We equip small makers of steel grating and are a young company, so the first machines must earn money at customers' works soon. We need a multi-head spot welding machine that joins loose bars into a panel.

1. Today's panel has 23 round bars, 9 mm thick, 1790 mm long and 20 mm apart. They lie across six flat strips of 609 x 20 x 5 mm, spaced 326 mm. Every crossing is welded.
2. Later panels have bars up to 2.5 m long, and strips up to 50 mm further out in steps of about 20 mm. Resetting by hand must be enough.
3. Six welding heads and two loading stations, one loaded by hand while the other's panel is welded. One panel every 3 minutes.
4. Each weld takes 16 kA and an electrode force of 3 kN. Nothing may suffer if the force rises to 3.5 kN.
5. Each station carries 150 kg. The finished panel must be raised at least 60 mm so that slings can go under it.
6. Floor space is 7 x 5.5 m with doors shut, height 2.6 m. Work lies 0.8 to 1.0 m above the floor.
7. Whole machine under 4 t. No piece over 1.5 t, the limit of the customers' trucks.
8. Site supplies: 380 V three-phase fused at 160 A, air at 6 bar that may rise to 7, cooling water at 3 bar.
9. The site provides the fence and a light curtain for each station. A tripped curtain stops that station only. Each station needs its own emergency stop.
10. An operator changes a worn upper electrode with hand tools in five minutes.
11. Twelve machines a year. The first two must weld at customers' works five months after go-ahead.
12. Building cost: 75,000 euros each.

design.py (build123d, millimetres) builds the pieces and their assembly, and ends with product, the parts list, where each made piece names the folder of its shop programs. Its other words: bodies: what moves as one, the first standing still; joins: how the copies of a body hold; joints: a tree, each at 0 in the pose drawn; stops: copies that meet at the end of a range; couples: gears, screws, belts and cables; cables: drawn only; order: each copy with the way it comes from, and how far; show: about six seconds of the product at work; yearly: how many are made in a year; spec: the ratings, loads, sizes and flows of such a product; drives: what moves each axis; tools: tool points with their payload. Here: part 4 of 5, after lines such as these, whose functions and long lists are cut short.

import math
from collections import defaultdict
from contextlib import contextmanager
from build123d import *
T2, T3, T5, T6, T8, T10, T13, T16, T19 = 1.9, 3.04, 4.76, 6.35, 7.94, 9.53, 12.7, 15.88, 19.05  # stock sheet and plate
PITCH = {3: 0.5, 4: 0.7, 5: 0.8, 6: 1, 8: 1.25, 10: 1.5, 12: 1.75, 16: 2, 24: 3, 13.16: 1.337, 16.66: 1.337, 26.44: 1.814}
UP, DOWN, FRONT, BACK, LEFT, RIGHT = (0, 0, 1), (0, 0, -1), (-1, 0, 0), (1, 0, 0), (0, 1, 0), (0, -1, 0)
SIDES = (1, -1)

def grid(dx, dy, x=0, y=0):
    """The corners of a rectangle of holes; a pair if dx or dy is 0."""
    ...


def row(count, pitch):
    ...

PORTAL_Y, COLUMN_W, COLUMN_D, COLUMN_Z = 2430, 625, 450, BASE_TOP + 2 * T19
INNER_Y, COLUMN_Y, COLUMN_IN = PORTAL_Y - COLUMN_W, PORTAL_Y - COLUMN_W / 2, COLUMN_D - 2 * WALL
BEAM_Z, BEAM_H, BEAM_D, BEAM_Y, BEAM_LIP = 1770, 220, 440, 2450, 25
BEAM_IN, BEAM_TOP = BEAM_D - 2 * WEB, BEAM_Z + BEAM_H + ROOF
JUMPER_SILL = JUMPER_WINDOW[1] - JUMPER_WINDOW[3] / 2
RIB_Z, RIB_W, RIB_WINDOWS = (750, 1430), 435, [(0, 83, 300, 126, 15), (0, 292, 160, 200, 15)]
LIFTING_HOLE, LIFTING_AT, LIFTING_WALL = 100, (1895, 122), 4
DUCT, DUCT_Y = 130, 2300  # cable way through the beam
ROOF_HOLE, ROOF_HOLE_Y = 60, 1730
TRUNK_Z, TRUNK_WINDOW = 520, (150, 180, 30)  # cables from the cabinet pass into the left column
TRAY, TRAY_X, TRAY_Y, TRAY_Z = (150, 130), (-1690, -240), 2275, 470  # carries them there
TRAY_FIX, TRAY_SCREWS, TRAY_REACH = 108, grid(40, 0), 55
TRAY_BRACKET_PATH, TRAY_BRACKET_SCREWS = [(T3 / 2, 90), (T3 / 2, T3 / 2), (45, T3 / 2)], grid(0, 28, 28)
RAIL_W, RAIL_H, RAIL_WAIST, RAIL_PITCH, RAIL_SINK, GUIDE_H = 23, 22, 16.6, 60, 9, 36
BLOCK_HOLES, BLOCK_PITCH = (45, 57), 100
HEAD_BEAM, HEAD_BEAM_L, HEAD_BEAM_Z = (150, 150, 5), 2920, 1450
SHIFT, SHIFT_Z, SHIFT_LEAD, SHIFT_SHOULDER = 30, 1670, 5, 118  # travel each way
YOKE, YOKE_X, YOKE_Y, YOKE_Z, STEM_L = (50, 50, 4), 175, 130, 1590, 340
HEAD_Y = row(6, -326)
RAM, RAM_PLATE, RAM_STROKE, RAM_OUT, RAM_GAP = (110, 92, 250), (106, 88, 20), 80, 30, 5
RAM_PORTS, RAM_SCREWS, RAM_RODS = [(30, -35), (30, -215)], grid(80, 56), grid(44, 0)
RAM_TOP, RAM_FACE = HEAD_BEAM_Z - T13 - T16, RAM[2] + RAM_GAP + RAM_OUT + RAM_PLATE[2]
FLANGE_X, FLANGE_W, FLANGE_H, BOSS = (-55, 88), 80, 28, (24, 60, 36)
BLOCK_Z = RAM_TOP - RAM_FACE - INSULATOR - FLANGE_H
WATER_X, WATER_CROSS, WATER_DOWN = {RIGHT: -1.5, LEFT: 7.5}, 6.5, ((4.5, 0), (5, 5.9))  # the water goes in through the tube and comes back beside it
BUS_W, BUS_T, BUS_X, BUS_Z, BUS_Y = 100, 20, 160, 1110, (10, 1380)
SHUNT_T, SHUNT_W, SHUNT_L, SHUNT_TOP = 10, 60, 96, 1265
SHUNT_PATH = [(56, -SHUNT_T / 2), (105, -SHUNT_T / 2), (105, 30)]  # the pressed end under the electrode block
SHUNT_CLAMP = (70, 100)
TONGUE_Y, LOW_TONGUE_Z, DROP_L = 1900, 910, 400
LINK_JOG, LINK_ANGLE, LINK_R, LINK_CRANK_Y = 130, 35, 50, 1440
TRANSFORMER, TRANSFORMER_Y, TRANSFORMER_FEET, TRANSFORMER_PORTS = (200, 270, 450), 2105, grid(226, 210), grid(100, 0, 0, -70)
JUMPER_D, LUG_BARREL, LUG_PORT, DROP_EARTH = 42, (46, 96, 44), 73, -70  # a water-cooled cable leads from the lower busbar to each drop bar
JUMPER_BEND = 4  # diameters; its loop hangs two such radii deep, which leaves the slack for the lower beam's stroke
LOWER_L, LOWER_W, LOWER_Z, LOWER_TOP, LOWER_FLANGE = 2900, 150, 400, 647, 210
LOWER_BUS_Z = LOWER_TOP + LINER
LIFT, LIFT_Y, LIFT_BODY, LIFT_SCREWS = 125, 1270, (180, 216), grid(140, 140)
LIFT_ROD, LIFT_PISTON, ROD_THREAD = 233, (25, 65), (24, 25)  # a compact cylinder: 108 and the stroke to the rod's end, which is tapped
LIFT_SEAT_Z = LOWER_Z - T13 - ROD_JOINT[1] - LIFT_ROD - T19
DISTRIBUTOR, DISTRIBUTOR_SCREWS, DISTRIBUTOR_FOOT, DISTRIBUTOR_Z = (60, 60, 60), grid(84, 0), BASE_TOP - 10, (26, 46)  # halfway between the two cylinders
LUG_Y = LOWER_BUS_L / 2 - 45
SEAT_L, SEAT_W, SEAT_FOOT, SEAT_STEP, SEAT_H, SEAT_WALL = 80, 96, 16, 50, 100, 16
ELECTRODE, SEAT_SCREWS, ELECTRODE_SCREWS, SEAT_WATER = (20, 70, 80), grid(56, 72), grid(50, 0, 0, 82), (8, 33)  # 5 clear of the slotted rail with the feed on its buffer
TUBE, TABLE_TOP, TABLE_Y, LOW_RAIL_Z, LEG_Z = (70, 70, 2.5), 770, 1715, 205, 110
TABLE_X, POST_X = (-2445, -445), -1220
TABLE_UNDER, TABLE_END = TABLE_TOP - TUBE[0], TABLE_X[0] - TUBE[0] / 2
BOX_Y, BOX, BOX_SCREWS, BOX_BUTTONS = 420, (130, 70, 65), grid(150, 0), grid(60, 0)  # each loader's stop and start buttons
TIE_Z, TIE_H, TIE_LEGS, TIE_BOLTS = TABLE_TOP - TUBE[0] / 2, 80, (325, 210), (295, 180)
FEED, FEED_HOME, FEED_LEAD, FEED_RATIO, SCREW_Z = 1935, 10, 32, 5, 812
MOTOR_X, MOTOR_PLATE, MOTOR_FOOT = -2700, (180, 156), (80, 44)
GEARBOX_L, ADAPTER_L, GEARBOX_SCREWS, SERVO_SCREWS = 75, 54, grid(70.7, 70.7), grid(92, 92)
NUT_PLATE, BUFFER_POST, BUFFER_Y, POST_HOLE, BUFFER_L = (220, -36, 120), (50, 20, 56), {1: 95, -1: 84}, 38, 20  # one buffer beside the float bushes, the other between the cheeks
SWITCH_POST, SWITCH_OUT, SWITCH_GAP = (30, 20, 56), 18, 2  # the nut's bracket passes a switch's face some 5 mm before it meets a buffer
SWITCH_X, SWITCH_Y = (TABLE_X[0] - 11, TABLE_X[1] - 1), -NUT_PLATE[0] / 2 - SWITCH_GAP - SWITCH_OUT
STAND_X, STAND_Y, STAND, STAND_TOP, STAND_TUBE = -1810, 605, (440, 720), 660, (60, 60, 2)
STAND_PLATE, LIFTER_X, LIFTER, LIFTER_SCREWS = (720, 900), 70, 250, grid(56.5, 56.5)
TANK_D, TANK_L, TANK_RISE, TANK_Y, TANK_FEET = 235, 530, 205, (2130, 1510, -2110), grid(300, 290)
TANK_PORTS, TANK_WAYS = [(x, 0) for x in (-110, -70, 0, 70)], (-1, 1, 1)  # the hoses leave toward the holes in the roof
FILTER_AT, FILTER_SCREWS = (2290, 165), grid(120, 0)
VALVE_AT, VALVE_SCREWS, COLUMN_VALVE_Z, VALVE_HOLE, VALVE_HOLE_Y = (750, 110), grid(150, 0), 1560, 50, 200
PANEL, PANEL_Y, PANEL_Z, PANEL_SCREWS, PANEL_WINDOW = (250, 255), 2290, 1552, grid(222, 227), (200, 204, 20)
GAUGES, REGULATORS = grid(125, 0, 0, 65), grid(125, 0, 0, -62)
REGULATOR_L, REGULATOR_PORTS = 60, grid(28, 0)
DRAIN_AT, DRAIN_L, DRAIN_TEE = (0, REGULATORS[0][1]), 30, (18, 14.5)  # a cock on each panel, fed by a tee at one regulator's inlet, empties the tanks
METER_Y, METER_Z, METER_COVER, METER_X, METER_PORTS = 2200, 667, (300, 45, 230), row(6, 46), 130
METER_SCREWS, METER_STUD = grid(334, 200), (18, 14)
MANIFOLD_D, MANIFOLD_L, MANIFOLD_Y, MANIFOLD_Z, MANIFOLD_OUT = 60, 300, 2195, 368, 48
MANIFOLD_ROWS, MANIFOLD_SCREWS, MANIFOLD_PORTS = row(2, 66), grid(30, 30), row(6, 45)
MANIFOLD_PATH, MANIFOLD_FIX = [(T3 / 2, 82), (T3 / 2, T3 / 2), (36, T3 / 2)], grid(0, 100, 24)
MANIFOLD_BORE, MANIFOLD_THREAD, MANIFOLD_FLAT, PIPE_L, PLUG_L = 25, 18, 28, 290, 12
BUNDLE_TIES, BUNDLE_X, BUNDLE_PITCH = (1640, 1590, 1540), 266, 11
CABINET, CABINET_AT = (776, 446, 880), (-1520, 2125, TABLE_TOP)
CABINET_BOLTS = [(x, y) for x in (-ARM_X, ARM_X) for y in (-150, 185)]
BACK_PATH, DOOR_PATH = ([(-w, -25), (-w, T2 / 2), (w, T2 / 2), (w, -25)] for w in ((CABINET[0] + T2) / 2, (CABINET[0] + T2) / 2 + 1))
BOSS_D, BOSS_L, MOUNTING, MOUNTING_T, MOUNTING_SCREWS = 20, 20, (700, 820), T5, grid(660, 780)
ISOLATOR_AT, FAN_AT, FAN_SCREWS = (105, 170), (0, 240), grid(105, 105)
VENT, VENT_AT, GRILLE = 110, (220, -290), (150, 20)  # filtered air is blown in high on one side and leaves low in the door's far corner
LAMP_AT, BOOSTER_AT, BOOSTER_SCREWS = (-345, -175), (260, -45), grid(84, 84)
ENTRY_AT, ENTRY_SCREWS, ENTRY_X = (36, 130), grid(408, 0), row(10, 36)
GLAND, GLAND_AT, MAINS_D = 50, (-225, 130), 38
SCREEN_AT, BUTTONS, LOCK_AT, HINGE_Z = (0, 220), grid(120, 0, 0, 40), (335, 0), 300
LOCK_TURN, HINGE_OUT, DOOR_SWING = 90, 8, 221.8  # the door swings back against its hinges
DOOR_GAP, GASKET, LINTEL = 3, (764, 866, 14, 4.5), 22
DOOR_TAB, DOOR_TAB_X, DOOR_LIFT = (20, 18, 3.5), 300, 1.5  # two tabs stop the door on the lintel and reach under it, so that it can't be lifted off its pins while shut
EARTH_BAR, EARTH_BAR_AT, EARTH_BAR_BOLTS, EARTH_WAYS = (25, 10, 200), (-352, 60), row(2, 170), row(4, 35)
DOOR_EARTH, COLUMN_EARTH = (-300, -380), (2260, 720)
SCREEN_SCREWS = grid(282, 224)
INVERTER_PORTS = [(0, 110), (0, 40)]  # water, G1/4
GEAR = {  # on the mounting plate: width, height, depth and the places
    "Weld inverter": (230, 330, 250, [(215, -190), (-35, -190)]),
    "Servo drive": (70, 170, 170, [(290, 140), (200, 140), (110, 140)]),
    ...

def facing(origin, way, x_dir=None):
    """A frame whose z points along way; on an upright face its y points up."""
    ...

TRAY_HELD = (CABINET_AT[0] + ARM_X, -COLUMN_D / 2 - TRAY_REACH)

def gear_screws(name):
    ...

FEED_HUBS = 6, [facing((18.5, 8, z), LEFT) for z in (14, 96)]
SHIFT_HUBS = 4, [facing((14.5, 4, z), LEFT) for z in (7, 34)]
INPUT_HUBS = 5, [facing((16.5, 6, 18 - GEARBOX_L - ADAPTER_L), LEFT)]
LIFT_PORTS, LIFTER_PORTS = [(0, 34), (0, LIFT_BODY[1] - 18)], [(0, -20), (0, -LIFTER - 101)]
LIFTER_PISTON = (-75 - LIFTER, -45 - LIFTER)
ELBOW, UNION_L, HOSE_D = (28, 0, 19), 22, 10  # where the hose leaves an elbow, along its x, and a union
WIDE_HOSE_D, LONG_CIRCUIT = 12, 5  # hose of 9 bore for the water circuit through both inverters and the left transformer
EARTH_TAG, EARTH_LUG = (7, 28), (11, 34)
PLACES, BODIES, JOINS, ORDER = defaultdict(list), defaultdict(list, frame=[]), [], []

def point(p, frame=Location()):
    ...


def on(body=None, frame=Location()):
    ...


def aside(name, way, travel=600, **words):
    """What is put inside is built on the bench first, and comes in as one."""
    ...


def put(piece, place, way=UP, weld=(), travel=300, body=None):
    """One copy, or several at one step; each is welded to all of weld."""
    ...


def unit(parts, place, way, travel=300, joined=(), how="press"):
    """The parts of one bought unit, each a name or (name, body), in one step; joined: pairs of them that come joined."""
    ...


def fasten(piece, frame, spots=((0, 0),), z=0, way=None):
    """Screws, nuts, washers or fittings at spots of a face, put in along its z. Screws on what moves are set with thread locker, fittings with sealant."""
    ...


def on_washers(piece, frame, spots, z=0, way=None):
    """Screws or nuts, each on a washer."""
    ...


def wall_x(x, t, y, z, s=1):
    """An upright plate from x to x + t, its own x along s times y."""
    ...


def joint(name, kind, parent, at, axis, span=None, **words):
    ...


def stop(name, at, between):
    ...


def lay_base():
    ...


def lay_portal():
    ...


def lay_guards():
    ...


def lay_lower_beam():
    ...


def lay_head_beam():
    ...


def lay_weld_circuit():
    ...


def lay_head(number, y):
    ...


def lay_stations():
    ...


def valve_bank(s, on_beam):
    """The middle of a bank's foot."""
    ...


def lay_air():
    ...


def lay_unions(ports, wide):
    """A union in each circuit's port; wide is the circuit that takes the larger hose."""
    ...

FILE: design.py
def lay_water():
    wall = facing((-COLUMN_D / 2, -METER_Y, METER_Z), FRONT)
    with aside("flow meters", FRONT):
        put("Meter cover", wall)
        for x in METER_X:
            unit(["Flow meter", "Meter tube", "Meter knob"], wall * Pos(x, 0, METER_COVER[1]), FRONT, 60, [(0, 1), (0, 2)])
        fasten("Meter nut", wall * facing((0, 0, METER_COVER[1] - T2), DOWN), [p for x in METER_X for p in grid(0, METER_PORTS, x)])
        inlets, outlets = ([wall * facing((x, y, METER_COVER[1] - METER_STUD[1]), DOWN, RIGHT) for x in METER_X] for _, y in grid(0, METER_PORTS))
        put("Elbow", inlets, BACK, travel=40)  # in from below, out through the column's wall
        lay_unions(outlets, LONG_CIRCUIT)
    fasten("Screw M6x10", wall, METER_SCREWS, T2)
    x, brackets = -COLUMN_D / 2 - MANIFOLD_OUT, []
    with aside("manifolds", [(-40, 0, 0), (0, -800, 0)]):
        for z, ports in zip(MANIFOLD_ROWS, (BACK, UP)):  # return below, supply above
            middle = (x, -MANIFOLD_Y, MANIFOLD_Z + z)
            put("Manifold", facing(middle, RIGHT, DOWN if ports == BACK else BACK))
            lay_unions([facing(middle, ports, LEFT) * Pos(-y, 0, MANIFOLD_FLAT) for y in MANIFOLD_PORTS], LONG_CIRCUIT if ports == BACK else None)
            fasten("Manifold plug", facing(middle, RIGHT), z=MANIFOLD_L / 2)
        for s in SIDES:
            brackets.append(facing((-COLUMN_D / 2, s * MANIFOLD_L / 2 - MANIFOLD_Y, MANIFOLD_Z), FRONT, (0, s, 0)))
            put("Manifold bracket", brackets[-1], (0, s, 0))
            fasten("Screw M6x12", brackets[-1] * facing((T3, 0, MANIFOLD_OUT), BACK), [(y + u, v) for y in MANIFOLD_ROWS for u, v in MANIFOLD_SCREWS])
        for z in MANIFOLD_ROWS:
            mouth = facing((x, MANIFOLD_L / 2 - MANIFOLD_Y, MANIFOLD_Z + z), LEFT, BACK)
            fasten("Water pipe", mouth)
            fasten("Water cock", mouth, z=PIPE_L - 15)
    for bracket in brackets:
        fasten("Screw M6x12", bracket, MANIFOLD_FIX, T3)


EARTH_TAGS = {  # in the cabinet's frame
    **{f"bar {way}": Pos(EARTH_BAR_AT[0], EARTH_BAR_AT[1] + y, T3 + EARTH_BAR[1]) for way, y in zip(("door", "weld", "portal", "mains"), EARTH_WAYS)},
    "door": facing((-DOOR_EARTH[0], CABINET[1] / 2 + DOOR_GAP - 2, CABINET[2] / 2 + DOOR_EARTH[1]), RIGHT, UP),
    "portal": Pos(*CABINET_AT).inverse() * facing((-COLUMN_D / 2, *COLUMN_EARTH), FRONT, DOWN),
    "weld": Pos(*CABINET_AT).inverse() * facing((BUS_T / 2, TONGUE_Y, LOW_TONGUE_Z + (BUS_W - DROP_L) / 2 + DROP_EARTH), FRONT, LEFT),
}


def lay_tray():
    bracket = facing((-COLUMN_D / 2, TRAY_Y - TRAY[0] / 2, TRAY_Z + TRAY_FIX), FRONT, RIGHT)
    put("Tray bracket", bracket, FRONT, travel=60)
    fasten("Screw M6x10", bracket, TRAY_BRACKET_SCREWS, T3)
    put("Cable tray", Pos(sum(TRAY_X) / 2, TRAY_Y, TRAY_Z) * Rot(0, 0, 90), DOWN, travel=200)
    fasten("Screw M6x10", facing((TRAY_HELD[0], TRAY_Y + TRAY[0] / 2 - T2, TRAY_Z + TRAY_FIX), RIGHT), TRAY_SCREWS, way=[(0, -30, 0), (0, 0, 60), (150, 0, 0), (0, 400, 0)])
    fasten("Screw M6x12", facing((TRAY_HELD[1], TRAY_Y - TRAY[0] / 2 + T2, TRAY_Z + TRAY_FIX), LEFT), TRAY_SCREWS, way=[(0, 30, 0), (0, 0, 60), (0, 400, 0)])
    fasten("Nut M6", facing((TRAY_HELD[1], TRAY_Y - TRAY[0] / 2 - T3, TRAY_Z + TRAY_FIX), RIGHT), TRAY_SCREWS, way=[(0, -20, 0), (0, 0, 60), (0, 400, 0)])


def lay_cabinet():
    w, d, h = CABINET
    axis = (w / 2 + 1 + T2 + HINGE_OUT, d / 2 + DOOR_GAP + DOOR_PATH[0][1])
    left, right = facing((-w / 2, 0, h / 2), BACK), facing((w / 2, 0, h / 2), FRONT)
    board = facing((0, BOSS_L - d / 2, h / 2), LEFT)
    with on(frame=Pos(*CABINET_AT)):
        with aside("cabinet", UP):
            floor = put("Cabinet floor", Pos())
            sides = [put("Switch side", left, weld=[floor]), put("Fan side", right, weld=[floor])]
            roof = put("Cabinet roof", Pos(0, 0, h - T3), weld=sides)
            lintels = [put("Door lintel", facing((0, d / 2 - T2, z), LEFT), LEFT, [edge]) for z, edge in ((T3 + LINTEL / 2, floor), (h - T3 - LINTEL / 2, roof))]
            back = put("Cabinet back", facing((0, -d / 2, h / 2), RIGHT), RIGHT, [floor, roof, *sides])
            put("Plate boss", [board * Pos(x, y, -BOSS_L) for x, y in MOUNTING_SCREWS], LEFT, [back], 500)
            pins = put("Hinge pin half", [Pos(*axis, h / 2 + s * HINGE_Z) for s in SIDES], BACK, sides[1:])
        on_washers("Screw M10x90", Pos(0, 0, T3), CABINET_BOLTS)
        on_washers("Nut M10", facing((0, 0, -TUBE[0]), DOWN), [(x, -y) for x, y in CABINET_BOLTS])
        put("Earth bar", facing((*EARTH_BAR_AT, T3 + EARTH_BAR[1] / 2), LEFT), [(0, 0, 100), (100, 0, 0), (0, 400, 0)])
        fasten("Screw M8x25", Pos(*EARTH_BAR_AT, T3 + EARTH_BAR[1]), [(0, y) for y in EARTH_BAR_BOLTS])
        fasten("Nut M8", facing((*EARTH_BAR_AT, 0), DOWN), [(0, y) for y in EARTH_BAR_BOLTS])
        for name, place in EARTH_TAGS.items():
            if name != "door":
                way = {"portal": FRONT, "weld": [(-40, 0, 0), (0, 700, 0)]}.get(name, [(0, 0, 100), (0, 400, 0)])
                put("Earth tag" if name == "bar door" else "Earth lug", place, way)
                fasten("Screw M8x10", place, z=1, way=way)
        put("Cable entry", Pos(*ENTRY_AT, T3), travel=60)
        fasten("Screw M5x20", Pos(*ENTRY_AT, T3), ENTRY_SCREWS, 10)
        fasten("Nut M5", facing((*ENTRY_AT, 0), DOWN), ENTRY_SCREWS)
        put("Mains gland", facing((*GLAND_AT, 0), DOWN), DOWN, travel=40)
        fasten("Gland nut", Pos(*GLAND_AT, T3))
        lamp = Pos(*LAMP_AT, h)
        unit(["Lamp pole", "Green lamp", "Amber lamp", "Red lamp", "Lamp cap"], [lamp, *(lamp * Pos(0, 0, 125 + 50 * k) for k in range(4))], UP, joined=[(k, k + 1) for k in range(4)])
        fasten("Panel nut", lamp * facing((0, 0, -T3), DOWN))
        put("Air booster", Pos(*BOOSTER_AT, h))
        fasten("Screw M6x25", Pos(*BOOSTER_AT, h), BOOSTER_SCREWS, 16)
        fasten("Nut M6", facing((*BOOSTER_AT, h - T3), DOWN), BOOSTER_SCREWS)
        with aside("switchgear", LEFT):
            put("Mounting plate", board, LEFT)
            for name, (_, _, _, spots) in GEAR.items():
                put(name, [board * Pos(x, y, MOUNTING_T) for x, y in spots], LEFT)
                fasten("Screw M5x10", board, [(x + u, y + v) for x, y in spots for u, v in gear_screws(name)], MOUNTING_T + 4)
            for (x, y), way in zip(GEAR["Weld inverter"][3], (FRONT, BACK)):
                put("Tank elbow", [board * facing((x + u, y + v, MOUNTING_T + GEAR["Weld inverter"][2] - 8), UP, way) for u, v in INVERTER_PORTS], LEFT, travel=40)
        fasten("Screw M8x20", board, MOUNTING_SCREWS, MOUNTING_T)
        put("Fan", right * Pos(*FAN_AT, T2), FRONT, travel=60)
        put("Vent filter", right * facing((*FAN_AT, 0), DOWN), BACK, travel=60)
        fasten("Screw M4x50", right * facing((*FAN_AT, 0), DOWN), FAN_SCREWS, 4)
        fasten("Nut M4", right * Pos(*FAN_AT, T2), FAN_SCREWS, 38)
        switch = left * Pos(*ISOLATOR_AT, T2) * facing((0, 0, 0), DOWN)
        shaft = put("Isolator", switch, BACK, travel=60)
        put("Isolator plate", switch * Pos(0, 0, T2), FRONT, travel=60)
        JOINS.append([put("Isolator handle", switch * Pos(0, 0, T2), FRONT, travel=60), shaft, "press"])
        face = facing((0, d / 2 + DOOR_GAP, h / 2), LEFT)
        with on("door"), aside("door", [(0, 0, 35), (0, 300, 0)], turn={"at": point((*axis, 0)), "axis": DOWN, "angle": 40}):
            door = put("Cabinet door", face, LEFT)
            put("Hinge eye half", [Pos(*axis, h / 2 + s * HINGE_Z) for s in SIDES], BACK, [door])
            tabs = put("Door tab", [wall_x(s * DOOR_TAB_X - T3 / 2, T3, d / 2 + DOOR_GAP, h - T3 - LINTEL, -1) for s in SIDES], RIGHT, [door])
            put("Earth stud", EARTH_TAGS["door"] * Pos(0, 0, -2), RIGHT, [door])
            put("Earth tag", EARTH_TAGS["door"], RIGHT, travel=40)
            fasten("Nut M8", EARTH_TAGS["door"], z=1)
            JOINS.append([put("Door gasket", face * Pos(0, 0, -GASKET[3]), RIGHT), door, "glue"])
            put("Vent filter", face * Pos(*VENT_AT, T2), LEFT)
            fasten("Screw M4x12", face * Pos(*VENT_AT, T2), FAN_SCREWS, 4)
            fasten("Nut M4", face * facing((*VENT_AT, 0), DOWN), FAN_SCREWS)
            put("Touch screen", face * Pos(*SCREEN_AT, T2), LEFT)
            fasten("Screw M4x12", face * Pos(*SCREEN_AT, T2), SCREEN_SCREWS, 6)
            fasten("Nut M4", face * facing((*SCREEN_AT, 0), DOWN), SCREEN_SCREWS)
            for piece, at in zip(("Stop button", "Start button"), BUTTONS):
                put(piece, face * Pos(*at, T2), LEFT)
                put("Panel nut", face * Pos(*at, -6), RIGHT)
            lock = unit(["Lock barrel", ("Lock cam", "door lock")], face * Pos(*LOCK_AT, 0), RIGHT)
            put("Panel nut", face * Pos(*LOCK_AT, T2), LEFT)
        joint("door", "hinge", "frame", (*axis, h / 2), DOWN, (0, DOOR_SWING), holds_by="hand")
        joint("door lock", "hinge", "door", (-LOCK_AT[0], d / 2, h / 2), LEFT, (0, LOCK_TURN), holds_by=lock)
    for at in (0, LOCK_TURN):
        stop("door lock", at, lock)
    stop("door", 0, [tabs[0], lintels[1]])
    stop("door", DOOR_SWING, [door, pins[0]])


lay_base()
lay_portal()
lay_guards()
lay_lower_beam()
lay_head_beam()
lay_weld_circuit()
for head, head_y in enumerate(HEAD_Y, 1):
    lay_head(head, head_y)
lay_stations()
lay_air()
lay_water()
lay_tray()
lay_cabinet()


# Hoses and cables
# Along their straight runs they are tied to the frame every 300 mm; only the ties on the two hanging bundles are drawn
CABLES = []
RED, GREEN, BLUE, CLEAR_TUBE, DARK = "#d8281c rubber", "#12785a rubber", "#2058b8 rubber", "clear", "black rubber"
SIGNAL, EARTH = "#6a6d70 rubber", "#7a9a28 rubber"
BUNDLE = sorted(((u, v) for u in row(7, 13) for v in row(7, 13) if math.hypot(u, v) > 18), key=lambda p: math.hypot(*p))
LANES = ((u, v, (-1) ** k * (20 + 11 * (k // 2))) for k, (u, v) in enumerate(BUNDLE[:24]))  # a place in the round bundle, and one side by side in the top beam
TRUNK_LANES = ((u, v, 0) for u, v in BUNDLE[24:])  # for what goes no further than the left column
LANE_Z, ENCODER_LANE = BEAM_Z + 42, 165


def cable(d, finish, *way, bend=4):
    """Runs from corner to corner in bends of so many diameters, or what the straights leave; a body's name says what carries the corners after it."""
    body, stations = "frame", []
    for item in way:
        if isinstance(item, str):
            body = item
        else:
            stations.append((body, Vector(point(item))))
    legs = [b[1] - a[1] for a, b in zip(stations, stations[1:])]
    wants = [0, *(bend * d * math.tan(math.radians(a.get_angle(b)) / 2) for a, b in zip(legs, legs[1:])), 0]
    shares = [min(1, leg.length / (a + b or 1)) for leg, a, b in zip(legs, wants, wants[1:])]
    through = []
    for k, (body, at) in enumerate(stations):
        setback = wants[k] * min(shares[max(k - 1, 0):k + 1])
        for leg, side in [(legs[j], side) for j, side in ((k - 1, -1), (k, 1)) if 0 <= j < len(legs)]:
            spot = at + leg.normalized() * side * setback
            if not through or (spot - Vector(through[-1][1])).length > 1:
                through.append([body, [round(v, 1) for v in spot], [round(v, 3) for v in leg.normalized()]])
    CABLES.append({"d": d, "finish": finish, "through": through})


def riser(s, lane, z):
    """A lane's place in a column's shaft; s is the side."""
    return -lane[1], s * (DUCT_Y + lane[0]), z


def in_beam(lane, y):
    return lane[2], y, LANE_Z


def rise(s, lane):
    """Out of a column's shaft into the top beam."""
    return [riser(s, lane, LANE_Z), in_beam(lane, s * (LIFTING_AT[0] + 100))]


def descend(s, lane):
    return rise(s, lane)[::-1]


def in_trunk(lane, x):
    return x, DUCT_Y + lane[0], TRUNK_Z + lane[1]


def to_bank(s, on_beam, lane, electric):
    """From a lane out through the wall, to a bank's plug or its air inlet."""
    x, y, z = valve_bank(s, on_beam)
    hole, lift = y + s * VALVE_HOLE_Y, 9 if electric else -9
    start = in_beam(lane, hole + s * 130) if on_beam else riser(s, lane, z + lift)
    end = [(x + 50, hole, z + lift), (x + 50, y + s * 120, z + 70), (x + 50, y + s * 50, z + 70)] if electric else [(x + 24, hole, z + lift), (x + 24, y + s * 60, z + lift)]
    return [start, (x - 50, hole, z + lift), *end]


def valve_port(s, on_beam, k):
    x, y, z = valve_bank(s, on_beam)
    return x + 19, y + row(9, 12)[k], z - 35


def head_port(k, way, out=0):
    return WATER_X[way], HEAD_Y[k] + way[1] * (FLANGE_W / 2 + ELBOW[2]), BLOCK_Z + FLANGE_H / 2 + ELBOW[0] + out


def clamp_port(k, way):
    return BUS_X + 1.5 * BUS_T + SHUNT_T, HEAD_Y[k] + way[1] * (SHUNT_CLAMP[0] / 2 + ELBOW[2]), BUS_Z + ELBOW[0]


def holder_port(k, end, out=0):
    return end * (SEAT_L / 2 + ELBOW[2]), HEAD_Y[k] + SEAT_WATER[0] + end * (-1) ** k * (ELBOW[0] + out), LOWER_BUS_Z + BUS_T + SEAT_WATER[1]


def gear(name, k=0, x=0, z=0, y=None):
    """A place on a device in the cabinet: x and z from its middle, y from the mounting plate, or its front."""
    (u, v), depth = GEAR[name][3][k], GEAR[name][2]
    return in_cabinet(x - u, BOSS_L + MOUNTING_T - CABINET[1] / 2 + (depth if y is None else y), CABINET[2] / 2 + v + z)


def in_cabinet(x, y, z):
    return CABINET_AT[0] + x, CABINET_AT[1] + y, CABINET_AT[2] + z


def terminal(name, k=0, x=0):
    return gear(name, k, x, 15 - GEAR[name][1] / 2)


def leave(start, hole, dy, z):
    """Out of a terminal, and down through a grommet in the cabinet's floor."""
    x, y, _ = in_cabinet(ENTRY_AT[0] + ENTRY_X[hole], ENTRY_AT[1] + dy, 0)
    return [*start, (x, y, start[-1][2]), (x, y, z)]


def to_column(start, hole, dy, lane):
    """On into the tray."""
    return [*leave(start, hole, dy, TRUNK_Z + lane[1]), in_trunk(lane, CABINET_AT[0] + CABINET[0] / 2 + 100)]


def inverter_port(k, n, out=0):
    """The mouth of an elbow on an inverter; they look at each other."""
    return gear("Weld inverter", k, SIDES[k] * (ELBOW[0] + out), INVERTER_PORTS[n][1], GEAR["Weld inverter"][2] - 8 + ELBOW[2])


def lug_port(s, on_beam, out=0):
    """The mouth of the elbow on a jumper's end."""
    if on_beam:
        return LUG_PORT + ELBOW[0] + out, s * LUG_Y, LOWER_BUS_Z - LUG_BARREL[2] - ELBOW[2]
    return 1.5 * BUS_T + LUG_BARREL[2] + ELBOW[2], s * (TONGUE_Y + ELBOW[0] + out), DROP_LUG_Z - LUG_PORT


DROP_LUG_Z = LOW_TONGUE_Z + BUS_W / 2 - DROP_L + 45


def run_weld_current():
    for number, y in enumerate(HEAD_Y, 1):
        (heel, top), foot = SHUNT_PATH[-1], BUS_X + BUS_T + SHUNT_T / 2
        for rope in (y + v for v in row(SHUNT_W // SHUNT_T, SHUNT_T)):
            ends = [[f"head {number}", [heel, rope, BLOCK_Z + top], UP], ["frame", [foot, rope, BUS_Z + SHUNT_L / 2], DOWN]]
            CABLES.append({"d": SHUNT_T, "finish": "copper", "through": [ends[0], ["head beam", [(heel + foot) / 2, rope, SHUNT_TOP], BACK], ends[1]]})
    for s in SIDES:
        lug, drop = (LUG_BARREL[1], s * LUG_Y, LOWER_BUS_Z - LUG_BARREL[2] / 2), (1.5 * BUS_T + LUG_BARREL[2] / 2, s * TONGUE_Y, DROP_LUG_Z - LUG_BARREL[1])
        x, low = 290, lug[2] - 2 * JUMPER_BEND * JUMPER_D
        cable(JUMPER_D, DARK, "lower beam", lug, (x, *lug[1:]), "frame", (x, lug[1], low), (*drop[:2], low), drop, bend=JUMPER_BEND)

def run_water():
    """Six circuits from the flow meters to the return manifold: heads with their shunt clamps, lower electrodes with their jumper, and transformer, right and left.
    The left transformer's water passes both inverters first."""
    wall, feeds, returns = -COLUMN_D / 2, [], []
    for meter, port in zip(METER_X, MANIFOLD_PORTS):
        low, high, stud = METER_Z - METER_PORTS / 2, METER_Z + METER_PORTS / 2, wall - METER_COVER[1] + METER_STUD[1]
        union, y = (wall - MANIFOLD_OUT, -MANIFOLD_Y - port, MANIFOLD_Z + MANIFOLD_ROWS[1] + MANIFOLD_FLAT + UNION_L), -METER_Y - meter
        cable(HOSE_D, CLEAR_TUBE, union, (*union[:2], union[2] + 30), (stud + ELBOW[2], y, low - ELBOW[0] - 30), (stud + ELBOW[2], y, low - ELBOW[0]))
        feeds.append([(stud + UNION_L, y, high), (wall + 55, y, high), (wall + 55, y, high - 90 - 12 * len(feeds))])
        back = (wall - MANIFOLD_OUT + MANIFOLD_FLAT + UNION_L, union[1], MANIFOLD_Z + MANIFOLD_ROWS[0])
        returns.append([back, (wall + 75, *back[1:]), (wall + 75, back[1], back[2] + 90 + 12 * len(returns))])

    def across(start):
        """Up the right column's outer side, through the top beam and down the left column."""
        lane = next(LANES)
        outer = (-lane[1], -PORTAL_Y + 45 + lane[0] / 2)
        return [*start, (*outer, start[-1][2]), (*outer, RIB_Z[1] - 60), riser(-1, lane, RIB_Z[1] + 120), *rise(-1, lane), *descend(1, lane)], lane

    def arch(finish, height, first, a, second, b):
        cable(HOSE_D, finish, first, a, (*a[:2], a[2] + height), second, (*b[:2], a[2] + height), b, bend=11)

    for k in (0, 1, 3, 4):
        arch(GREEN, 150, f"head {k + 2}", head_port(k + 1, LEFT), f"head {k + 1}", head_port(k, RIGHT))
        arch(GREEN, 250, "frame", clamp_port(k + 1, LEFT), "frame", clamp_port(k, RIGHT))
    for k, way in ((2, RIGHT), (3, LEFT)):
        arch(RED, 150, "frame", clamp_port(k, way), f"head {k + 1}", head_port(k, way))
    for s, circuit, k in ((-1, 0, 5), (1, 4, 0)):
        for n, start in enumerate((feeds[circuit], returns[circuit])):
            to_head = n == (s > 0)  # the water enters every head from the right
            z, x, port = BUS_Z + BUS_W / 2 + HOSE_D * (0.6 + to_head), -70 - 14 * n, (head_port if to_head else clamp_port)(k, (0, s, 0))
            if s > 0:
                start, lane = across(start)
                start += [riser(1, lane, RIB_Z[1] + 45), (x, TONGUE_Y, RIB_Z[1] + 45)]
            else:
                start = [*start, (x, -TONGUE_Y, start[-1][2])]
            leaves, arches = port[1] + s * (190 if to_head else 160), port[1] + s * 85
            bar = [(x, s * TONGUE_Y, z), (20, s * (INNER_Y - 130), z), (BUS_X - 10, s * LINK_CRANK_Y, z), (BUS_X + 6, s * BUS_Y[1], z), (BUS_X + 6, leaves, z)]
            over = ["head beam", (BUS_X - 20, arches, z + 130), f"head {k + 1}"] if to_head else [(port[0], arches, z + 130)]
            cable(HOSE_D, GREEN if to_head else RED, *start, *bar, *over, (*port[:2], z + 130), port, bend=5)

    for k in (0, 1, 3, 4):
        cable(HOSE_D, RED, "lower beam", holder_port(k, -((-1) ** k)), holder_port(k + 1, -((-1) ** k)))
    for n, (s, circuit, first, last) in enumerate(((-1, 1, 3, 5), (1, 2, 2, 0))):
        start, port, x = feeds[circuit], holder_port(first, -1), 140 + 12 * n
        side, z = -LOWER_W / 2 - 7, LOWER_TOP - 25 - 14 * n
        turn = [(side - 10, port[1] + 90, z), (side - 10, port[1] + 90, port[2] - 6)] if s < 0 else [(side, port[1] - 150, z), (side, port[1] - 100, port[2])]
        under = [(side, -LOWER_L / 2 - 25, LOWER_Z - 70 - 12 * n), (side, -LOWER_L / 2 - 25, z)]
        loop = [(x, -TONGUE_Y - 80, start[-1][2]), (x, -TONGUE_Y - 80, JUMPER_SILL + HOSE_D), (x, -INNER_Y + 150, JUMPER_SILL + HOSE_D)]
        cable(HOSE_D, GREEN, *start, *loop, "lower beam", *under, *turn, holder_port(first, -1, 45), port)
        bend = lug_port(s, True, 50)
        cable(HOSE_D, RED, "lower beam", holder_port(last, 1), holder_port(last, 1, 150), (LOWER_W / 2 + 20, s * 1150, port[2]), (bend[0], s * 1400, bend[2]), bend, lug_port(s, True))
        start, bend = returns[circuit], lug_port(s, False, 110)
        if s > 0:
            start, lane = across(start)
            start += [riser(1, lane, bend[2] + 100), (*bend[:2], bend[2] + 100)]
        else:
            start = [*start, (*bend[:2], start[-1][2])]
        cable(HOSE_D, RED, *start, bend, lug_port(s, False))
    for s, circuit, d in ((-1, 3, HOSE_D), (1, LONG_CIRCUIT, WIDE_HOSE_D)):
        for (x, y), start in zip(TRANSFORMER_PORTS, (feeds[circuit], returns[circuit])):
            top = (x, s * (TRANSFORMER_Y + y), RIB_Z[0] + TRANSFORMER[2] + 25 + UNION_L)
            if s < 0:
                start = [*start, (x, -PORTAL_Y + 35, start[-1][2]), (x, -PORTAL_Y + 35, top[2] + 70)]
            else:
                start, lane = across(start)
                if x < 0:
                    cable(d, GREEN, *start, in_trunk(lane, -lane[1]), *to_column([inverter_port(0, 1), inverter_port(0, 1, 70)], 2, 7, lane)[::-1])
                    cable(d, GREEN, inverter_port(0, 0), inverter_port(1, 0))
                    lane = next(TRUNK_LANES)
                    start = [*to_column([inverter_port(1, 1), inverter_port(1, 1, 30)], 2, -7, lane), in_trunk(lane, -lane[1])]
                start += [riser(1, lane, top[2] + 70)]
            cable(d, RED, *start, (*top[:2], top[2] + 70), top)
    level = METER_Z + METER_PORTS / 2 - 12
    start, lane = across([(wall - METER_COVER[1] + T2, -METER_Y, level), (wall + 30, -METER_Y, level), (wall + 30, -DUCT_Y, level)])
    cable(6, SIGNAL, *start, in_trunk(lane, -lane[1]), *to_column([terminal("Terminal strip", x=-10)], 1, 0, lane)[::-1])  # the meters' low-flow switches


def run_air():
    """The filter fills the first tank; it feeds the third, for the heads, and through the booster the second, for the lifts."""
    level = BEAM_TOP + TANK_RISE - TANK_D / 2 - 10 - ELBOW[2]
    x, y, z = -BEAM_D / 2 - 40, FILTER_AT[0], BEAM_Z + FILTER_AT[1] - 50
    cable(14, BLUE, (x - 60, PORTAL_Y + 200, 7), (x - 60, PORTAL_Y + 50, 7), (x - 40, PORTAL_Y + 50, 350), (x + 20, PORTAL_Y - 10, 800), (x + 20, PORTAL_Y - 10, z - 260),
          (x, y + 200, z - 100), (x, y + 200, z), (x, y + 145, z))

    def tank(k, port):
        at = (TANK_PORTS[port][0], TANK_Y[k] + TANK_WAYS[k] * ELBOW[0], level)
        return [at, (at[0], at[1] + TANK_WAYS[k] * 70, at[2])]

    def into_beam(k, port, lane, spot, toward):
        hole = (spot[0], math.copysign(ROOF_HOLE_Y, TANK_Y[k]) + spot[1])
        return [*tank(k, port), (*hole, level - 8), (*hole, LANE_Z + 70), in_beam(lane, hole[1] + toward * 60)]

    def regulator(s, k, dy):
        at = (-COLUMN_D / 2 + REGULATOR_L + UNION_L, s * (PANEL_Y + REGULATORS[k][0]) + dy, PANEL_Z + REGULATORS[k][1])
        return [(at[0] + 60, *at[1:]), at]

    cable(12, BLUE, (x, y - 145, z), (x, y - 320, z), (x, y - 320, level), (TANK_PORTS[1][0], y - 320, level), tank(0, 1)[0])
    cable(12, BLUE, *tank(0, 3), (110, ROOF_HOLE_Y, BEAM_TOP + 6.5), (110, 400 - ROOF_HOLE_Y, BEAM_TOP + 6.5), (TANK_PORTS[1][0], 150 - ROOF_HOLE_Y, BEAM_TOP + 6.5), (TANK_PORTS[1][0], -LIFTING_AT[0], BEAM_TOP + 6.5), *tank(2, 1)[::-1])
    for n, (k, port) in enumerate(((0, 2), (1, 1))):
        lane, side = next(LANES), CABINET_AT[0] + CABINET[0] / 2 + 36
        at = (CABINET_AT[0] + BOOSTER_AT[0] + 55, CABINET_AT[1] + BOOSTER_AT[1] + 20 * n - 10, CABINET_AT[2] + CABINET[2] + 8)
        cable(HOSE_D, BLUE, *into_beam(k, port, lane, (-12 * n, 12 - 12 * n), 1), *descend(1, lane), in_trunk(lane, -lane[1]), in_trunk(lane, side + 150),
              (side + 100, DUCT_Y + lane[0], TABLE_TOP - 100), (side, at[1], TABLE_TOP - 100), (side, *at[1:]), at)
    for s in SIDES:
        for k, (source, port) in enumerate(((2, 2 + (s > 0)), (1, 2 + (s > 0)))):
            lane, out = next(LANES), next(LANES)
            inlet, outlet = (regulator(s, k, dy) for dy, _ in REGULATOR_PORTS)
            cable(HOSE_D, BLUE, *into_beam(source, port, lane, (12 * (s > 0), -12 * (s < 0)), s), *descend(s, lane), riser(s, lane, PANEL_Z + 60), *inlet)
            cable(HOSE_D, BLUE, *outlet[::-1], *([riser(s, out, PANEL_Z + 60), *rise(s, out)] if k == 0 else []), *to_bank(s, k == 0, out, False)[k:])
            x, y, z = -COLUMN_D / 2 + 48, inlet[1][1] + REGULATOR_PORTS[1][0], PANEL_Z + GAUGES[k][1]
            cable(4, BLUE, (x, y, inlet[1][2] + 28), (x, y, z), (-COLUMN_D / 2 + 30 - T3, y, z))

        # The left panel's cock empties the second tank, the right one's the third and with it the first
        x, y, z = -COLUMN_D / 2 + REGULATOR_L + DRAIN_TEE[1], s * PANEL_Y, PANEL_Z + DRAIN_AT[1]
        cable(8, BLUE, (x, y - REGULATORS[0][0] - REGULATOR_PORTS[1][0] - DRAIN_TEE[0], z), (x, y, z), (-COLUMN_D / 2 + DRAIN_L, y, z))

        for n, y in enumerate(HEAD_Y[:3] if s > 0 else HEAD_Y[3:]):
            ends = [(HOSE_D, RED, (x + ELBOW[0], y - RAM[1] / 2 - ELBOW[2], RAM_TOP + z)) for x, z in RAM_PORTS] + [(4, DARK, (RAM[0] / 2, y - 40, RAM_TOP - 70))]
            for j, (d, finish, end) in enumerate(ends):
                port, x, bundle = valve_port(s, True, 6 - 3 * n + j), BUNDLE_X + BUNDLE_PITCH * (j - 1), s * VALVE_AT[0] + BUNDLE_PITCH * (1 - n)
                tied = [(x, bundle, z) for z in (BEAM_Z - 80, *BUNDLE_TIES, HEAD_BEAM_Z + 10)]
                cable(d, finish, port, (*port[:2], BEAM_Z + 30), *tied, "head beam", (x, end[1], end[2] + 10), (BUS_X, *end[1:]), end, bend=8)

        def from_bank(k, z):
            port = valve_port(s, False, k)
            return [port, (*port[:2], z), (port[0] + 12 * (k % 3), s * (INNER_Y - 100), z)]

        # One valve on the left column feeds both lift cylinders, through the distributor and hoses of equal length
        near, seat = s * (LIFT_Y - LIFT_BODY[0] / 2 - ELBOW[2]), LIFT_SEAT_Z + T19
        cap, rod_end = (seat + z for _, z in LIFT_PORTS)
        ends = [(0, near - s * 110, cap + 95), (0, near, cap + 95), (0, near, cap + ELBOW[0])], [(130, near - s * 110, rod_end), (130, near, rod_end), (ELBOW[0], near, rod_end)]
        for k, (z, end) in enumerate(zip((DISTRIBUTOR_FOOT + z for z in DISTRIBUTOR_Z), ends)):
            cable(12, RED, (0, s * DISTRIBUTOR[1] / 2, z), (0, near - s * (220 + 150 * k), z), *end)
            if s > 0:
                way = from_bank(k, 225)
                cable(12, RED, *way, (way[-1][0], 200, 225), (way[-1][0], 0, z), (DISTRIBUTOR[0] / 2, 0, z))
        for k, travel in enumerate((0, LIFT)):  # a reed switch at each end of the stroke
            way, z = from_bank(2, 238 - 6 * k), seat + sum(LIFT_PISTON) / 2 + travel
            cable(4, DARK, *way, (way[-1][0], s * LIFT_Y, way[-1][2]), (LIFT_BODY[0] / 2 + 30, s * LIFT_Y, way[-1][2]), (LIFT_BODY[0] / 2 + 30, s * LIFT_Y, z), (LIFT_BODY[0] / 2, s * LIFT_Y, z))
        for e, first in ((1, 3), (-1, 6)):  # front and rear lifter
            low, x, y = LOW_RAIL_Z + TUBE[0] / 2 + 6, e * (STAND_X + LIFTER_X + 37.5 + ELBOW[2]), s * STAND_Y
            top, bottom = (STAND_TOP + z for _, z in LIFTER_PORTS)
            reeds = [(e * (STAND_X + LIFTER_X + 36), y - e * side, STAND_TOP + sum(LIFTER_PISTON) / 2 + travel) for side, travel in ((16, 0), (22, LIFTER))]
            leads = [(8, RED, (x, y + e * 90, low), (x, y + e * 90, top), (x, y + e * ELBOW[0], top)), (8, RED, (x, y, low), (x, y, bottom - ELBOW[0]))]
            for j, (d, finish, *end) in enumerate(leads + [(4, DARK, (x + e * 20, reed[1], low), (x + e * 20, *reed[1:]), reed) for reed in reeds]):
                way, rail = from_bank(first + min(j, 2), low + 10 * (e < 0)), s * (TUBE[0] / 2 + 8 + 10 * j)
                cable(d, finish, *way, (way[-1][0], rail, way[-1][2]), (e * -380, rail, low), (x + e * 10 * min(j, 2), rail, low), *end)


def run_wires():
    def to_side(s, lane):
        return [in_trunk(lane, -lane[1]), *([*rise(1, lane), *descend(-1, lane)] if s < 0 else [])]

    def to_table(e, start, hole, dy, x, level):
        """Under the left side tube of the front or rear table, as far as the cross tube at x."""
        inside = TABLE_Y - 70
        if e > 0:
            way = leave(start, hole, dy, level)
            return [*way, (way[-1][0], inside, level), (x, inside, level)]
        lane, wall = next(TRUNK_LANES), COLUMN_D / 2 + 65  # along the column's back and under the table's tie
        return [*to_column(start, hole, dy, lane), in_trunk(lane, wall), (wall, INNER_Y + 100, TRUNK_Z + lane[1]), (wall, TABLE_Y + 60, level), (wall + 60, inside, level), (-x, inside, level)]

    def face(name, k, side, z=0, y=50):
        return gear(name, k, side * GEAR[name][0] / 2, z, y)

    def edge(name, k, side, x=0, y=50):
        return gear(name, k, x, side * GEAR[name][1] / 2, y)

    def link(d, finish, a, b):
        cable(d, finish, a, b)

    def tag(name, lead):
        barrel, length = EARTH_TAG if "door" in name else EARTH_LUG
        return [in_cabinet(*(EARTH_TAGS[name] * Pos(x, 0, barrel / 2)).position) for x in (length + lead, length)]

    # Mains: the phases end on the isolator; the earth core leaves the sheath just below it, and goes down to the earth bar
    x, y, z = in_cabinet(*GLAND_AT, 200)
    switch = in_cabinet(T2 + 55 - CABINET[0] / 2, ISOLATOR_AT[0], CABINET[2] / 2 + ISOLATOR_AT[1])
    cable(MAINS_D, DARK, (x, y + 400, MAINS_D / 2), (x, y, MAINS_D / 2), (x, y, z), (*switch[:2], switch[2] - 170), (*switch[:2], switch[2] - 55))
    lug, beside = tag("bar mains", 40), (switch[0], switch[1] + 55)
    cable(11, EARTH, (switch[0], switch[1] + 10, switch[2] - 80), (*beside, switch[2] - 80), (*beside, z), (*lug[0][:2], z - 110), *lug, bend=3)
    for v in row(3, 33):
        inlet = gear("Main breaker", 0, v, 60, GEAR["Main breaker"][2] - 8)
        cable(16, DARK, (switch[0] + 55, switch[1] - 25, switch[2] + v), (inlet[0], switch[1] - 25, switch[2] + v), (inlet[0], switch[1] - 25, inlet[2]), inlet)
        link(16, DARK, edge("Main breaker", 0, -1, v), edge("Contactor", 0, 1, v))
    for k, (x, at, out) in enumerate(((40, 25, 195), (-20, 70, 130))):  # from front terminal to front terminal
        a, b = terminal("Contactor", x=x), terminal("Weld inverter", k, at)
        cable(24, DARK, a, (a[0], CABINET_AT[1] + out, a[2]), (b[0], CABINET_AT[1] + out, b[2]), b, bend=3)
    a, b = terminal("Contactor", x=10), gear("Branch breaker", 0, 10, 30, GEAR["Branch breaker"][2] - 8)
    cable(10, DARK, a, (a[0], a[1] + 45, a[2]), (b[0], a[1] + 45, b[2]), b)
    for k in range(3):
        a, b = face("Branch breaker", 0, -1, 12 * k - 30), edge("Servo drive", 2 - k, 1, y=110)
        cable(10, DARK, a, (a[0] - 40, *a[1:]), (a[0] - 100, b[1], a[2] - 26), (*b[:2], a[2] - 26), b, bend=3)
    a, b = face("Main breaker", 0, 1, -72), face("Branch breaker", 1, 1, 25)
    cable(7, DARK, a, (b[0] + 25, *a[1:]), (b[0] + 25, *b[1:]), b)
    a, b = edge("Branch breaker", 1, -1), edge("Power supply", 0, 1, 15)
    cable(7, DARK, a, (*a[:2], a[2] - 32), (*b[:2], a[2] - 32), b)
    for k, (s, hole, lane) in enumerate(((1, 0, (5, 70, 0)), (-1, 4, (0, 0, 0)))):
        end = (-lane[1] * 0.6, s * (TRANSFORMER_Y + 120), RIB_Z[0] + TRANSFORMER[2] + 22)
        start = terminal("Weld inverter", k, ENTRY_AT[0] + ENTRY_X[hole] + GEAR["Weld inverter"][3][k][0])
        cable(24, DARK, *to_column([start], hole, 0, lane), *to_side(s, lane), riser(s, lane, end[2]), end)
        lane, end = next(LANES), (60, s * (TRANSFORMER_Y + 70), end[2])
        cable(6, SIGNAL, *to_column([gear("Weld inverter", k, s * 100, 60, GEAR["Weld inverter"][2] - 8)], 1, 8 * s, lane), *to_side(s, lane), riser(s, lane, end[2]), (110, s * DUCT_Y, end[2]), (110, *end[1:]), end)

    # Earth: from the bar to the door, the portal and the weld circuit
    start, door = tag("bar door", 40)[::-1], tag("door", 60)
    sill = in_cabinet(door[0][0] - CABINET_AT[0] - 30, ENTRY_AT[1] - 70, 20)
    cable(6, EARTH, *start, (start[1][0] + 40, *sill[1:]), sill, (*sill[:2], door[0][2] + 90), "door", (door[0][0], door[0][1] - 50, door[0][2] + 40), *door)
    for n, name in enumerate(("portal", "weld")):
        start, end, lane = tag(f"bar {name}", 35)[::-1], tag(name, 60), next(TRUNK_LANES)
        along = in_cabinet(ENTRY_AT[0] + ENTRY_X[9] - 60, ENTRY_AT[1] - 48 - 12 * n, 45)
        way = to_column([*start, (start[1][0] + 50, *along[1:]), along, (along[0] + 40, along[1] + 30, along[2] + 25)], 9, 12 * n - 6, lane)
        turn = [in_trunk(lane, -lane[1]), riser(1, lane, end[0][2] - 30)] if name == "weld" else [in_trunk(lane, end[0][0] - 40)]
        cable(11, EARTH, *way, *turn, *end, bend=3)

    # Servo motors and limit switches
    for n, (d, dy) in enumerate(((11, -6), (8, 7))):
        for k, e in enumerate(SIDES):
            level, x = TABLE_UNDER - 14 - 13 * n, MOTOR_X - T16 - GEARBOX_L - ADAPTER_L - (103, 149)[n]
            way = to_table(e, [terminal("Servo drive", k, 30 * n - 15)], (3, 5)[k], dy, TABLE_X[0] + 55, level)
            cable(d, DARK, *way, (way[-1][0], 55, level), (e * (MOTOR_X - 40), 55, level), (e * (x + 70), 0, level), (e * x, 0, level), (e * x, 0, SCREW_Z - 73))
        lane, x = next(LANES), YOKE_X + YOKE[0] / 2 + T13 + (83, 129)[n]
        lane = (*lane[:2], ENCODER_LANE) if n else lane  # far from the right transformer's primary
        out = to_bank(1, True, lane, False)[:2]
        hole = (out[1][1] + 14 - 26 * n, out[1][2] + 5)
        cable(d, DARK, *to_column([terminal("Servo drive", 2, 30 * n - 15)], 6, dy, lane), *to_side(1, lane), *rise(1, lane), out[0], (out[1][0], *hole), (x, *hole),
              (x, hole[0], BEAM_Z + 20), (x, YOKE_Y + 60, BEAM_Z + 20), (x, YOKE_Y + 60, SHIFT_Z - 130), (x, 0, SHIFT_Z - 130), (x, 0, SHIFT_Z - 58))
    for k, e in enumerate(SIDES):
        for n, (x, inward) in enumerate(zip(SWITCH_X, SIDES)):
            level, y, z = TABLE_UNDER - 40, SWITCH_Y - SWITCH_POST[1] - 3, TABLE_TOP + POST_HOLE
            route = to_table(e, [terminal("Terminal strip", x=20 + 40 * k + 20 * n)], 7, 12 * k + 6 * n - 9, TABLE_X[n] + inward * 55, level)
            cable(5, DARK, *route, (route[-1][0], e * (y - 40), level), (route[-1][0], e * (y - 40), z), (e * x, e * (y - 40), z), (e * x, e * y, z))

    # The loaders' buttons
    for k, e in enumerate(SIDES):
        level, x = TABLE_UNDER - 65, e * (TABLE_END - T8 - BOX[2] / 2)
        start, halt = (e * (BOX_Y - u) for u, _ in BOX_BUTTONS)
        route = to_table(e, [terminal("Safety relay", 1 + k)], 7, 24 * k - 12, TABLE_X[0] + 55, level)
        cable(7, SIGNAL, *route, (route[-1][0], halt, level), (x, halt, level), (x, halt, TIE_Z - 11))
        link(4, SIGNAL, (x, halt + e * 11, TIE_Z), (x, start - e * 11, TIE_Z))

    # Valves
    for k, (s, on_beam) in enumerate(((1, True), (-1, True), (1, False), (-1, False))):
        lane, start = next(LANES), terminal("PLC", x=25 * k - 70)
        way = [*to_side(1, lane), *rise(1, lane)] if on_beam else to_side(s, lane)
        cable(9, SIGNAL, *to_column([start, (start[0], start[1] + 60, start[2])], 8, 6 * k - 9, lane), *way, *to_bank(s, on_beam, lane, True))

    # 24 V and signals inside the cabinet
    def jumper(d, finish, a, b, out):
        """From the front of one device to the front of another."""
        y = max(a[1], b[1]) + out
        cable(d, finish, a, (a[0], y, a[2]), (b[0], y, b[2]), b)

    def front(name, k, x, z):
        return gear(name, k, x, z, GEAR[name][2] - 8)

    for k in (0, 1):  # a station's relay: fed through the stop relay, it feeds the PLC's outputs for its lifters and its drive's safe torque off
        jumper(5, BLUE, front("Safety relay", 0, 0, 35 - 20 * k), front("Safety relay", 1 + k, 0, 35), 35 + 8 * k)
        jumper(5, BLUE, front("Safety relay", 1 + k, 10, 0), front("PLC", 0, 60 * k - 30, 35), 25)
        jumper(5, BLUE, front("Safety relay", 1 + k, -10, -15), front("Servo drive", k, 0, 65), 25 + 8 * k)
    jumper(5, BLUE, front("Safety relay", 0, 0, -5), front("Servo drive", 2, 0, 45), 25)
    link(5, BLUE, face("Power supply", 0, -1, y=12), face("PLC", 0, 1, y=12))
    link(5, BLUE, face("Power supply", 0, 1, y=12), face("Safety relay", 0, -1, y=12))
    jumper(6, SIGNAL, front("PLC", 0, -80, 0), front("Servo drive", 2, 15, 0), 30)
    for k in (1, 2):
        jumper(6, SIGNAL, front("Servo drive", k, -15, 0), front("Servo drive", k - 1, 15, 0), 30)
    for d, a, b, level in ((12, edge("PLC", 0, 1, -70, 35), edge("Terminal strip", 0, -1, 90, 30), 65), (6, edge("PLC", 0, -1, -60, 30), edge("Weld inverter", 0, 1, 60, 30), -75)):
        cable(d, SIGNAL, a, (*a[:2], a[2] + level), (*b[:2], a[2] + level), b)
    link(6, SIGNAL, edge("PLC", 0, -1, y=30), edge("Weld inverter", 1, 1, 25, 30))
    link(5, BLUE, edge("Safety relay", 0, -1, y=100), edge("Contactor", 0, 1, 40, 100))
    a, b = edge("Safety relay", 0, 1, y=70), edge("PLC", 0, 1, 70, 65)
    cable(5, BLUE, a, (*a[:2], a[2] + 35), (*b[:2], a[2] + 35), b)
    lamp, a = in_cabinet(*LAMP_AT, CABINET[2] - 14), edge("Terminal strip", 0, 1, -90, 25)
    cable(5, SIGNAL, a, (*a[:2], a[2] + 35), (*lamp[:2], a[2] + 35), lamp)
    a, fan = edge("Power supply", 0, 1, y=90), in_cabinet(CABINET[0] / 2 - 25, FAN_AT[0] - 60, CABINET[2] / 2 + FAN_AT[1] + 20)
    cable(4, BLUE, a, (*a[:2], fan[2]), (fan[0], a[1], fan[2]), fan)
    hinge = in_cabinet(CABINET[0] / 2 - 50, CABINET[1] / 2 - 60, 0)
    for n, (start, at, depth) in enumerate(((terminal("Safety relay"), BUTTONS[0], 50), (terminal("PLC", x=70), BUTTONS[1], 45), (terminal("PLC", x=40), SCREEN_AT, 45))):
        end, x = in_cabinet(-at[0], CABINET[1] / 2 + DOOR_GAP + T2 - depth, CABINET[2] / 2 + at[1]), hinge[0] - 10 * n
        loop = [(start[0], start[1] + 60, start[2]), (x, hinge[1] - 90, start[2]), (x, hinge[1] - 90, start[2] - 300), "door", (x, hinge[1] - 10, start[2] - 300)]
        cable(6, SIGNAL, start, *loop, (x, hinge[1] - 10, end[2]), (end[0], hinge[1] - 10, end[2]), end)


run_weld_current()
run_water()
run_air()
run_wires()


# What each piece is
STEEL, SHEET, COPPER, PHENOLIC = "mild steel S235", "steel DC01", "copper", "phenolic laminate"
ELECTRODE_COPPER = "copper CuCr1Zr"  # ISO 5182 A 2/2 (RWMA class 2), cut from drawn and aged bar
GREY, BEIGE, YELLOW_ZINC = "#dcdde2 paint", "#d0d1cc paint", "yellow zinc steel"
MADE = [
    (STEEL, GREY, """Floor pad, Base tube, Base tie, Base end, Column seat, Cylinder seat, Column foot, Left column front, Right column front, Column back, Column outer plate,
        Column inner plate, Column rib, Hose bar, Distributor seat, Beam floor, Left beam web, Right beam web, Rear beam web, Left beam roof, Right beam roof, Beam rib, Beam end, Lifting sleeve, Knee brace, Rail pad,
        Yoke post, Yoke bar, Yoke stem, Stem plate, Shift bearing plate, Shift motor plate, Head beam, Head beam cap, Head rail, Hanger web, Hanger gusset, Guide plate, Shift nut plate,
        Lower flange, Lower web, Lower rib, Lower top plate, Guide arm, Leg, Foot plate, Side tube, Tube cap, Top cross tube, Long tube, Short cross tube, Crush sleeve, Table post, Rail strip,
        Drive shelf, Shelf gusset, Tail shelf, Buffer post, Switch post, Table tie, Tie gusset, Motor plate, Motor foot, Motor cheek, Fixture long tube, Fixture end tube, Fixture pad, Fixture rib, Tapped insert,
        Nut back plate, Nut cheek, Nut plate, Slotted rail, Stand leg, Stand long tube, Stand short tube, Stand plate, Lifter deck, Deck bar, Gauge panel, Cabinet arm, Cabinet strut,
        Table splice, Box plate, Nut carrier, Deck wing, Deck bridge, Tray hanger, Strip nest"""),
    (STEEL, "zinc steel", "Head plate, Rod plate, Rod spacer, Shunt nut plate, Manifold bracket, Shift stop, Guide shim, Mounting plate, Slot nut, Tray bracket"),
    (STEEL, YELLOW_ZINC, "Rail bracket, Toggle bracket, Comb strap, Lower comb, End fence, Comb foot"),
    (STEEL, "blackened steel", "Electrode clamp"),
    ("steel C45", "blackened steel", "Float bush"),
    (STEEL, BEIGE, "Plate boss, Door tab"),
    (SHEET, BEIGE, "Cabinet floor, Cabinet roof, Switch side, Fan side, Cabinet back, Cabinet door, Door lintel"),
    (SHEET, GREY, "Cable tray"),
    (SHEET, "white paint", "Meter cover"),
    (COPPER, "copper", "Electrode block, Electrode cap, Busbar, Bus link, Drop bar, Shunt clamp, Lower busbar, Lower holder, Water tube, Earth bar"),
    (ELECTRODE_COPPER, "copper", "Electrode holder, Electrode tip, Lower electrode"),  # tips and lower electrodes are wear parts: dressed, then replaced
    (PHENOLIC, "#3a2414 plastic", "Head insulator, Insulating sleeve, Bus insulator, Bolt sleeve, Bus liner, Bracket liner"),
    ("phosphor bronze", "bronze", "Guide bush"),
    ("brass C360", "brass", "Manifold"),
]


def thread(d, start, end, spots=((0, 0),), frame=Location(), male=False, pitch=None):
    return [{"male": male, "d": d, "pitch": pitch or PITCH[d], "from": point((x, y, start), frame), "to": point((x, y, end), frame)} for x, y in spots]


def hub_threads(hubs):
    m, seats = hubs
    return [t for seat in seats for t in thread(m, -seat.position.Y - 0.8, -seat.position.Y - 3 * m, frame=seat)]


def bought(name, material, finish, grams, *threads):
    return {"bought": name, "material": material, "finish": finish, "grams": grams, **({"threads": [t for some in threads for t in some]} if threads else {})}


PIECES = {name.strip(): {"folder": name.strip().lower().replace(" ", "_"), "material": material, "finish": finish} for material, finish, names in MADE for name in names.split(",")}
STANDARDS = {"Screw": "ISO4762", "Bolt": "ISO4017", "Countersunk screw": "ISO10642", "Nut": "ISO4032", "Washer": "ISO7089"}
PIECES |= {name: {"bought": f"{STANDARDS[kind]} {size}"} for name in PLACES for kind, _, size in [name.rpartition(" ")] if kind in STANDARDS and size[0] == "M"}

GUIDE, BLACK, ALLOY, HARD = "profile rail and carriage 25, flanged, 26.5 kN", "black paint", "aluminium", "bearing steel"
FEED_SET, SHIFT_SET = "ball screw and nut 32 x 32, thread 2108 long, 23.7 kN", "ball screw and nut 20 x 5, thread 190 long, 15.2 kN"
FIXED, FLOATING, FLANGED = "fixed bearing unit BK25, paired angular contact", "floating bearing unit 20, with a deep-groove bearing", "flanged bearing unit 15, paired angular contact"
GEARBOX = "planetary gearbox 90, 5:1, 105 N m, clamping input"
FEED_SERVO, SHIFT_SERVO = "AC servo motor 110, 1.5 kW, 3000 rpm, 4.8 N m, 17-bit absolute encoder", "AC servo motor 80, 750 W, 3000 rpm, 2.4 N m, 17-bit absolute encoder"
RAM_UNIT, LIFT_UNIT, LIFTER_UNIT = "twin-rod air cylinder 80 x 80 with reed switch, 3016 N at 6 bar", "compact air cylinder 160 x 125 with two reed switches, 12064 N at 6 bar", "ISO air cylinder 63 x 250 with two reed switches, 1870 N at 6 bar"
WELDER = "water-cooled welding transformer-rectifier 80 kVA, 1 kHz, 9 V, with current toroid and thermal switch"
FILTER, GAUGE, REGULATOR = "air service unit G1/2: lockable valve, filter, regulator, lubricator", "panel pressure gauge 63, 0 to 10 bar", "panel air regulator G1/4, 0.5 to 8.5 bar"
METER, TOGGLE, LAMP = "panel flow meter 2 to 25 l/min with needle valve and low-flow switch", "vertical toggle clamp, 900 N, locks past centre", "stack light 60, three colours, 24 V 6 W"
ISOLATOR, HINGE, LOCK = "mains isolator 3-pole 400 V 160 A, red and yellow handle that takes a padlock when off", "weld-on lift-off hinge 14 x 80", "quarter-turn cam lock 22 with detent"
VALVES = "double-solenoid valves 5/3, exhaust centre, with pilot checks and throttles, behind a soft-start exhaust valve with a pressure switch; 24 V 3 W, six sensor inputs"
SIDEWAYS, ENDWAYS = facing((0, 0, 0), RIGHT), facing((0, 0, 0), BACK)
PIECES |= {
    "Levelling foot": bought("steel levelling foot M16 x 100, base 100, 1500 kg", "steel", "stainless steel", 700, thread(16, 54, 150, male=True)),
    "Short rail": bought(GUIDE, HARD, "blackened steel", 1280),
    "Long rail": bought(GUIDE, HARD, "grey steel", 15400),
    "Guide block": bought(GUIDE, HARD, "blackened steel", 590, thread(8, GUIDE_H, GUIDE_H - 14, grid(*BLOCK_HOLES))),
    "Feed screw": bought(FEED_SET, HARD, "bright steel", 12600, thread(25, -65, -46, male=True, pitch=1.5)),
    "Feed nut": bought(FEED_SET, HARD, "grey steel", 1214),
    "Shift screw": bought(SHIFT_SET, HARD, "bright steel", 500, thread(15, -42, -32, male=True, pitch=1)),
    "Shift nut": bought(SHIFT_SET, HARD, "grey steel", 310),
    "Fixed bearing block": bought(FIXED, "steel", "grey steel", 1900),
    "Fixed bearing ring": bought(FIXED, HARD, "bright steel", 210),
    "Floating bearing block": bought(FLOATING, "steel", "blackened steel", 1400),
    "Floating bearing ring": bought(FLOATING, HARD, "bright steel", 150),
    "Shift bearing flange": bought(FLANGED, "steel", "blackened steel", 330),
    "Shift bearing ring": bought(FLANGED, HARD, "bright steel", 100),
    "Feed lock nut": bought("bearing lock nut M25 x 1.5", "steel", "blackened steel", 80, thread(25, 0, 15, pitch=1.5)),
    "Shift lock nut": bought("bearing lock nut M15 x 1", "steel", "blackened steel", 16, thread(15, 0, 7, pitch=1)),
    "Feed coupling": bought("bellows coupling with clamping hubs 20 / 22, 80 N m", ALLOY, ALLOY, 520, hub_threads(FEED_HUBS)),
    "Shift coupling": bought("bellows coupling with clamping hubs 12 / 19, 10 N m", ALLOY, ALLOY, 110, hub_threads(SHIFT_HUBS)),
    "Gearbox housing": bought(GEARBOX, "steel", "#1c2766 paint", 2300, thread(8, 0, -18, GEARBOX_SCREWS)),
    "Gearbox adapter": bought(GEARBOX, ALLOY, ALLOY, 1200, thread(8, -GEARBOX_L - ADAPTER_L, 20 - GEARBOX_L - ADAPTER_L, SERVO_SCREWS)),
    "Gearbox output": bought(GEARBOX, "steel", "bright steel", 1100),
    "Gearbox input": bought(GEARBOX, "steel", "bright steel", 350, hub_threads(INPUT_HUBS)),
    "Feed motor": bought(FEED_SERVO, ALLOY, BLACK, 4600),
    "Feed rotor": bought(FEED_SERVO, "steel", "bright steel", 1700),
    "Shift motor": bought(SHIFT_SERVO, ALLOY, BLACK, 2100),
    "Shift rotor": bought(SHIFT_SERVO, "steel", "bright steel", 750),
    "Buffer": bought("polyurethane buffer 25 x 20, stud M8", "TPU", "black plastic", 20, thread(8, 0, -16, male=True)),
    "Limit switch": bought("inductive proximity sensor M12 x 1, range 4 mm, 24 V, PNP", "brass", "nickel", 30, thread(12, 0, -SWITCH_POST[1] - 3, male=True, pitch=1)),
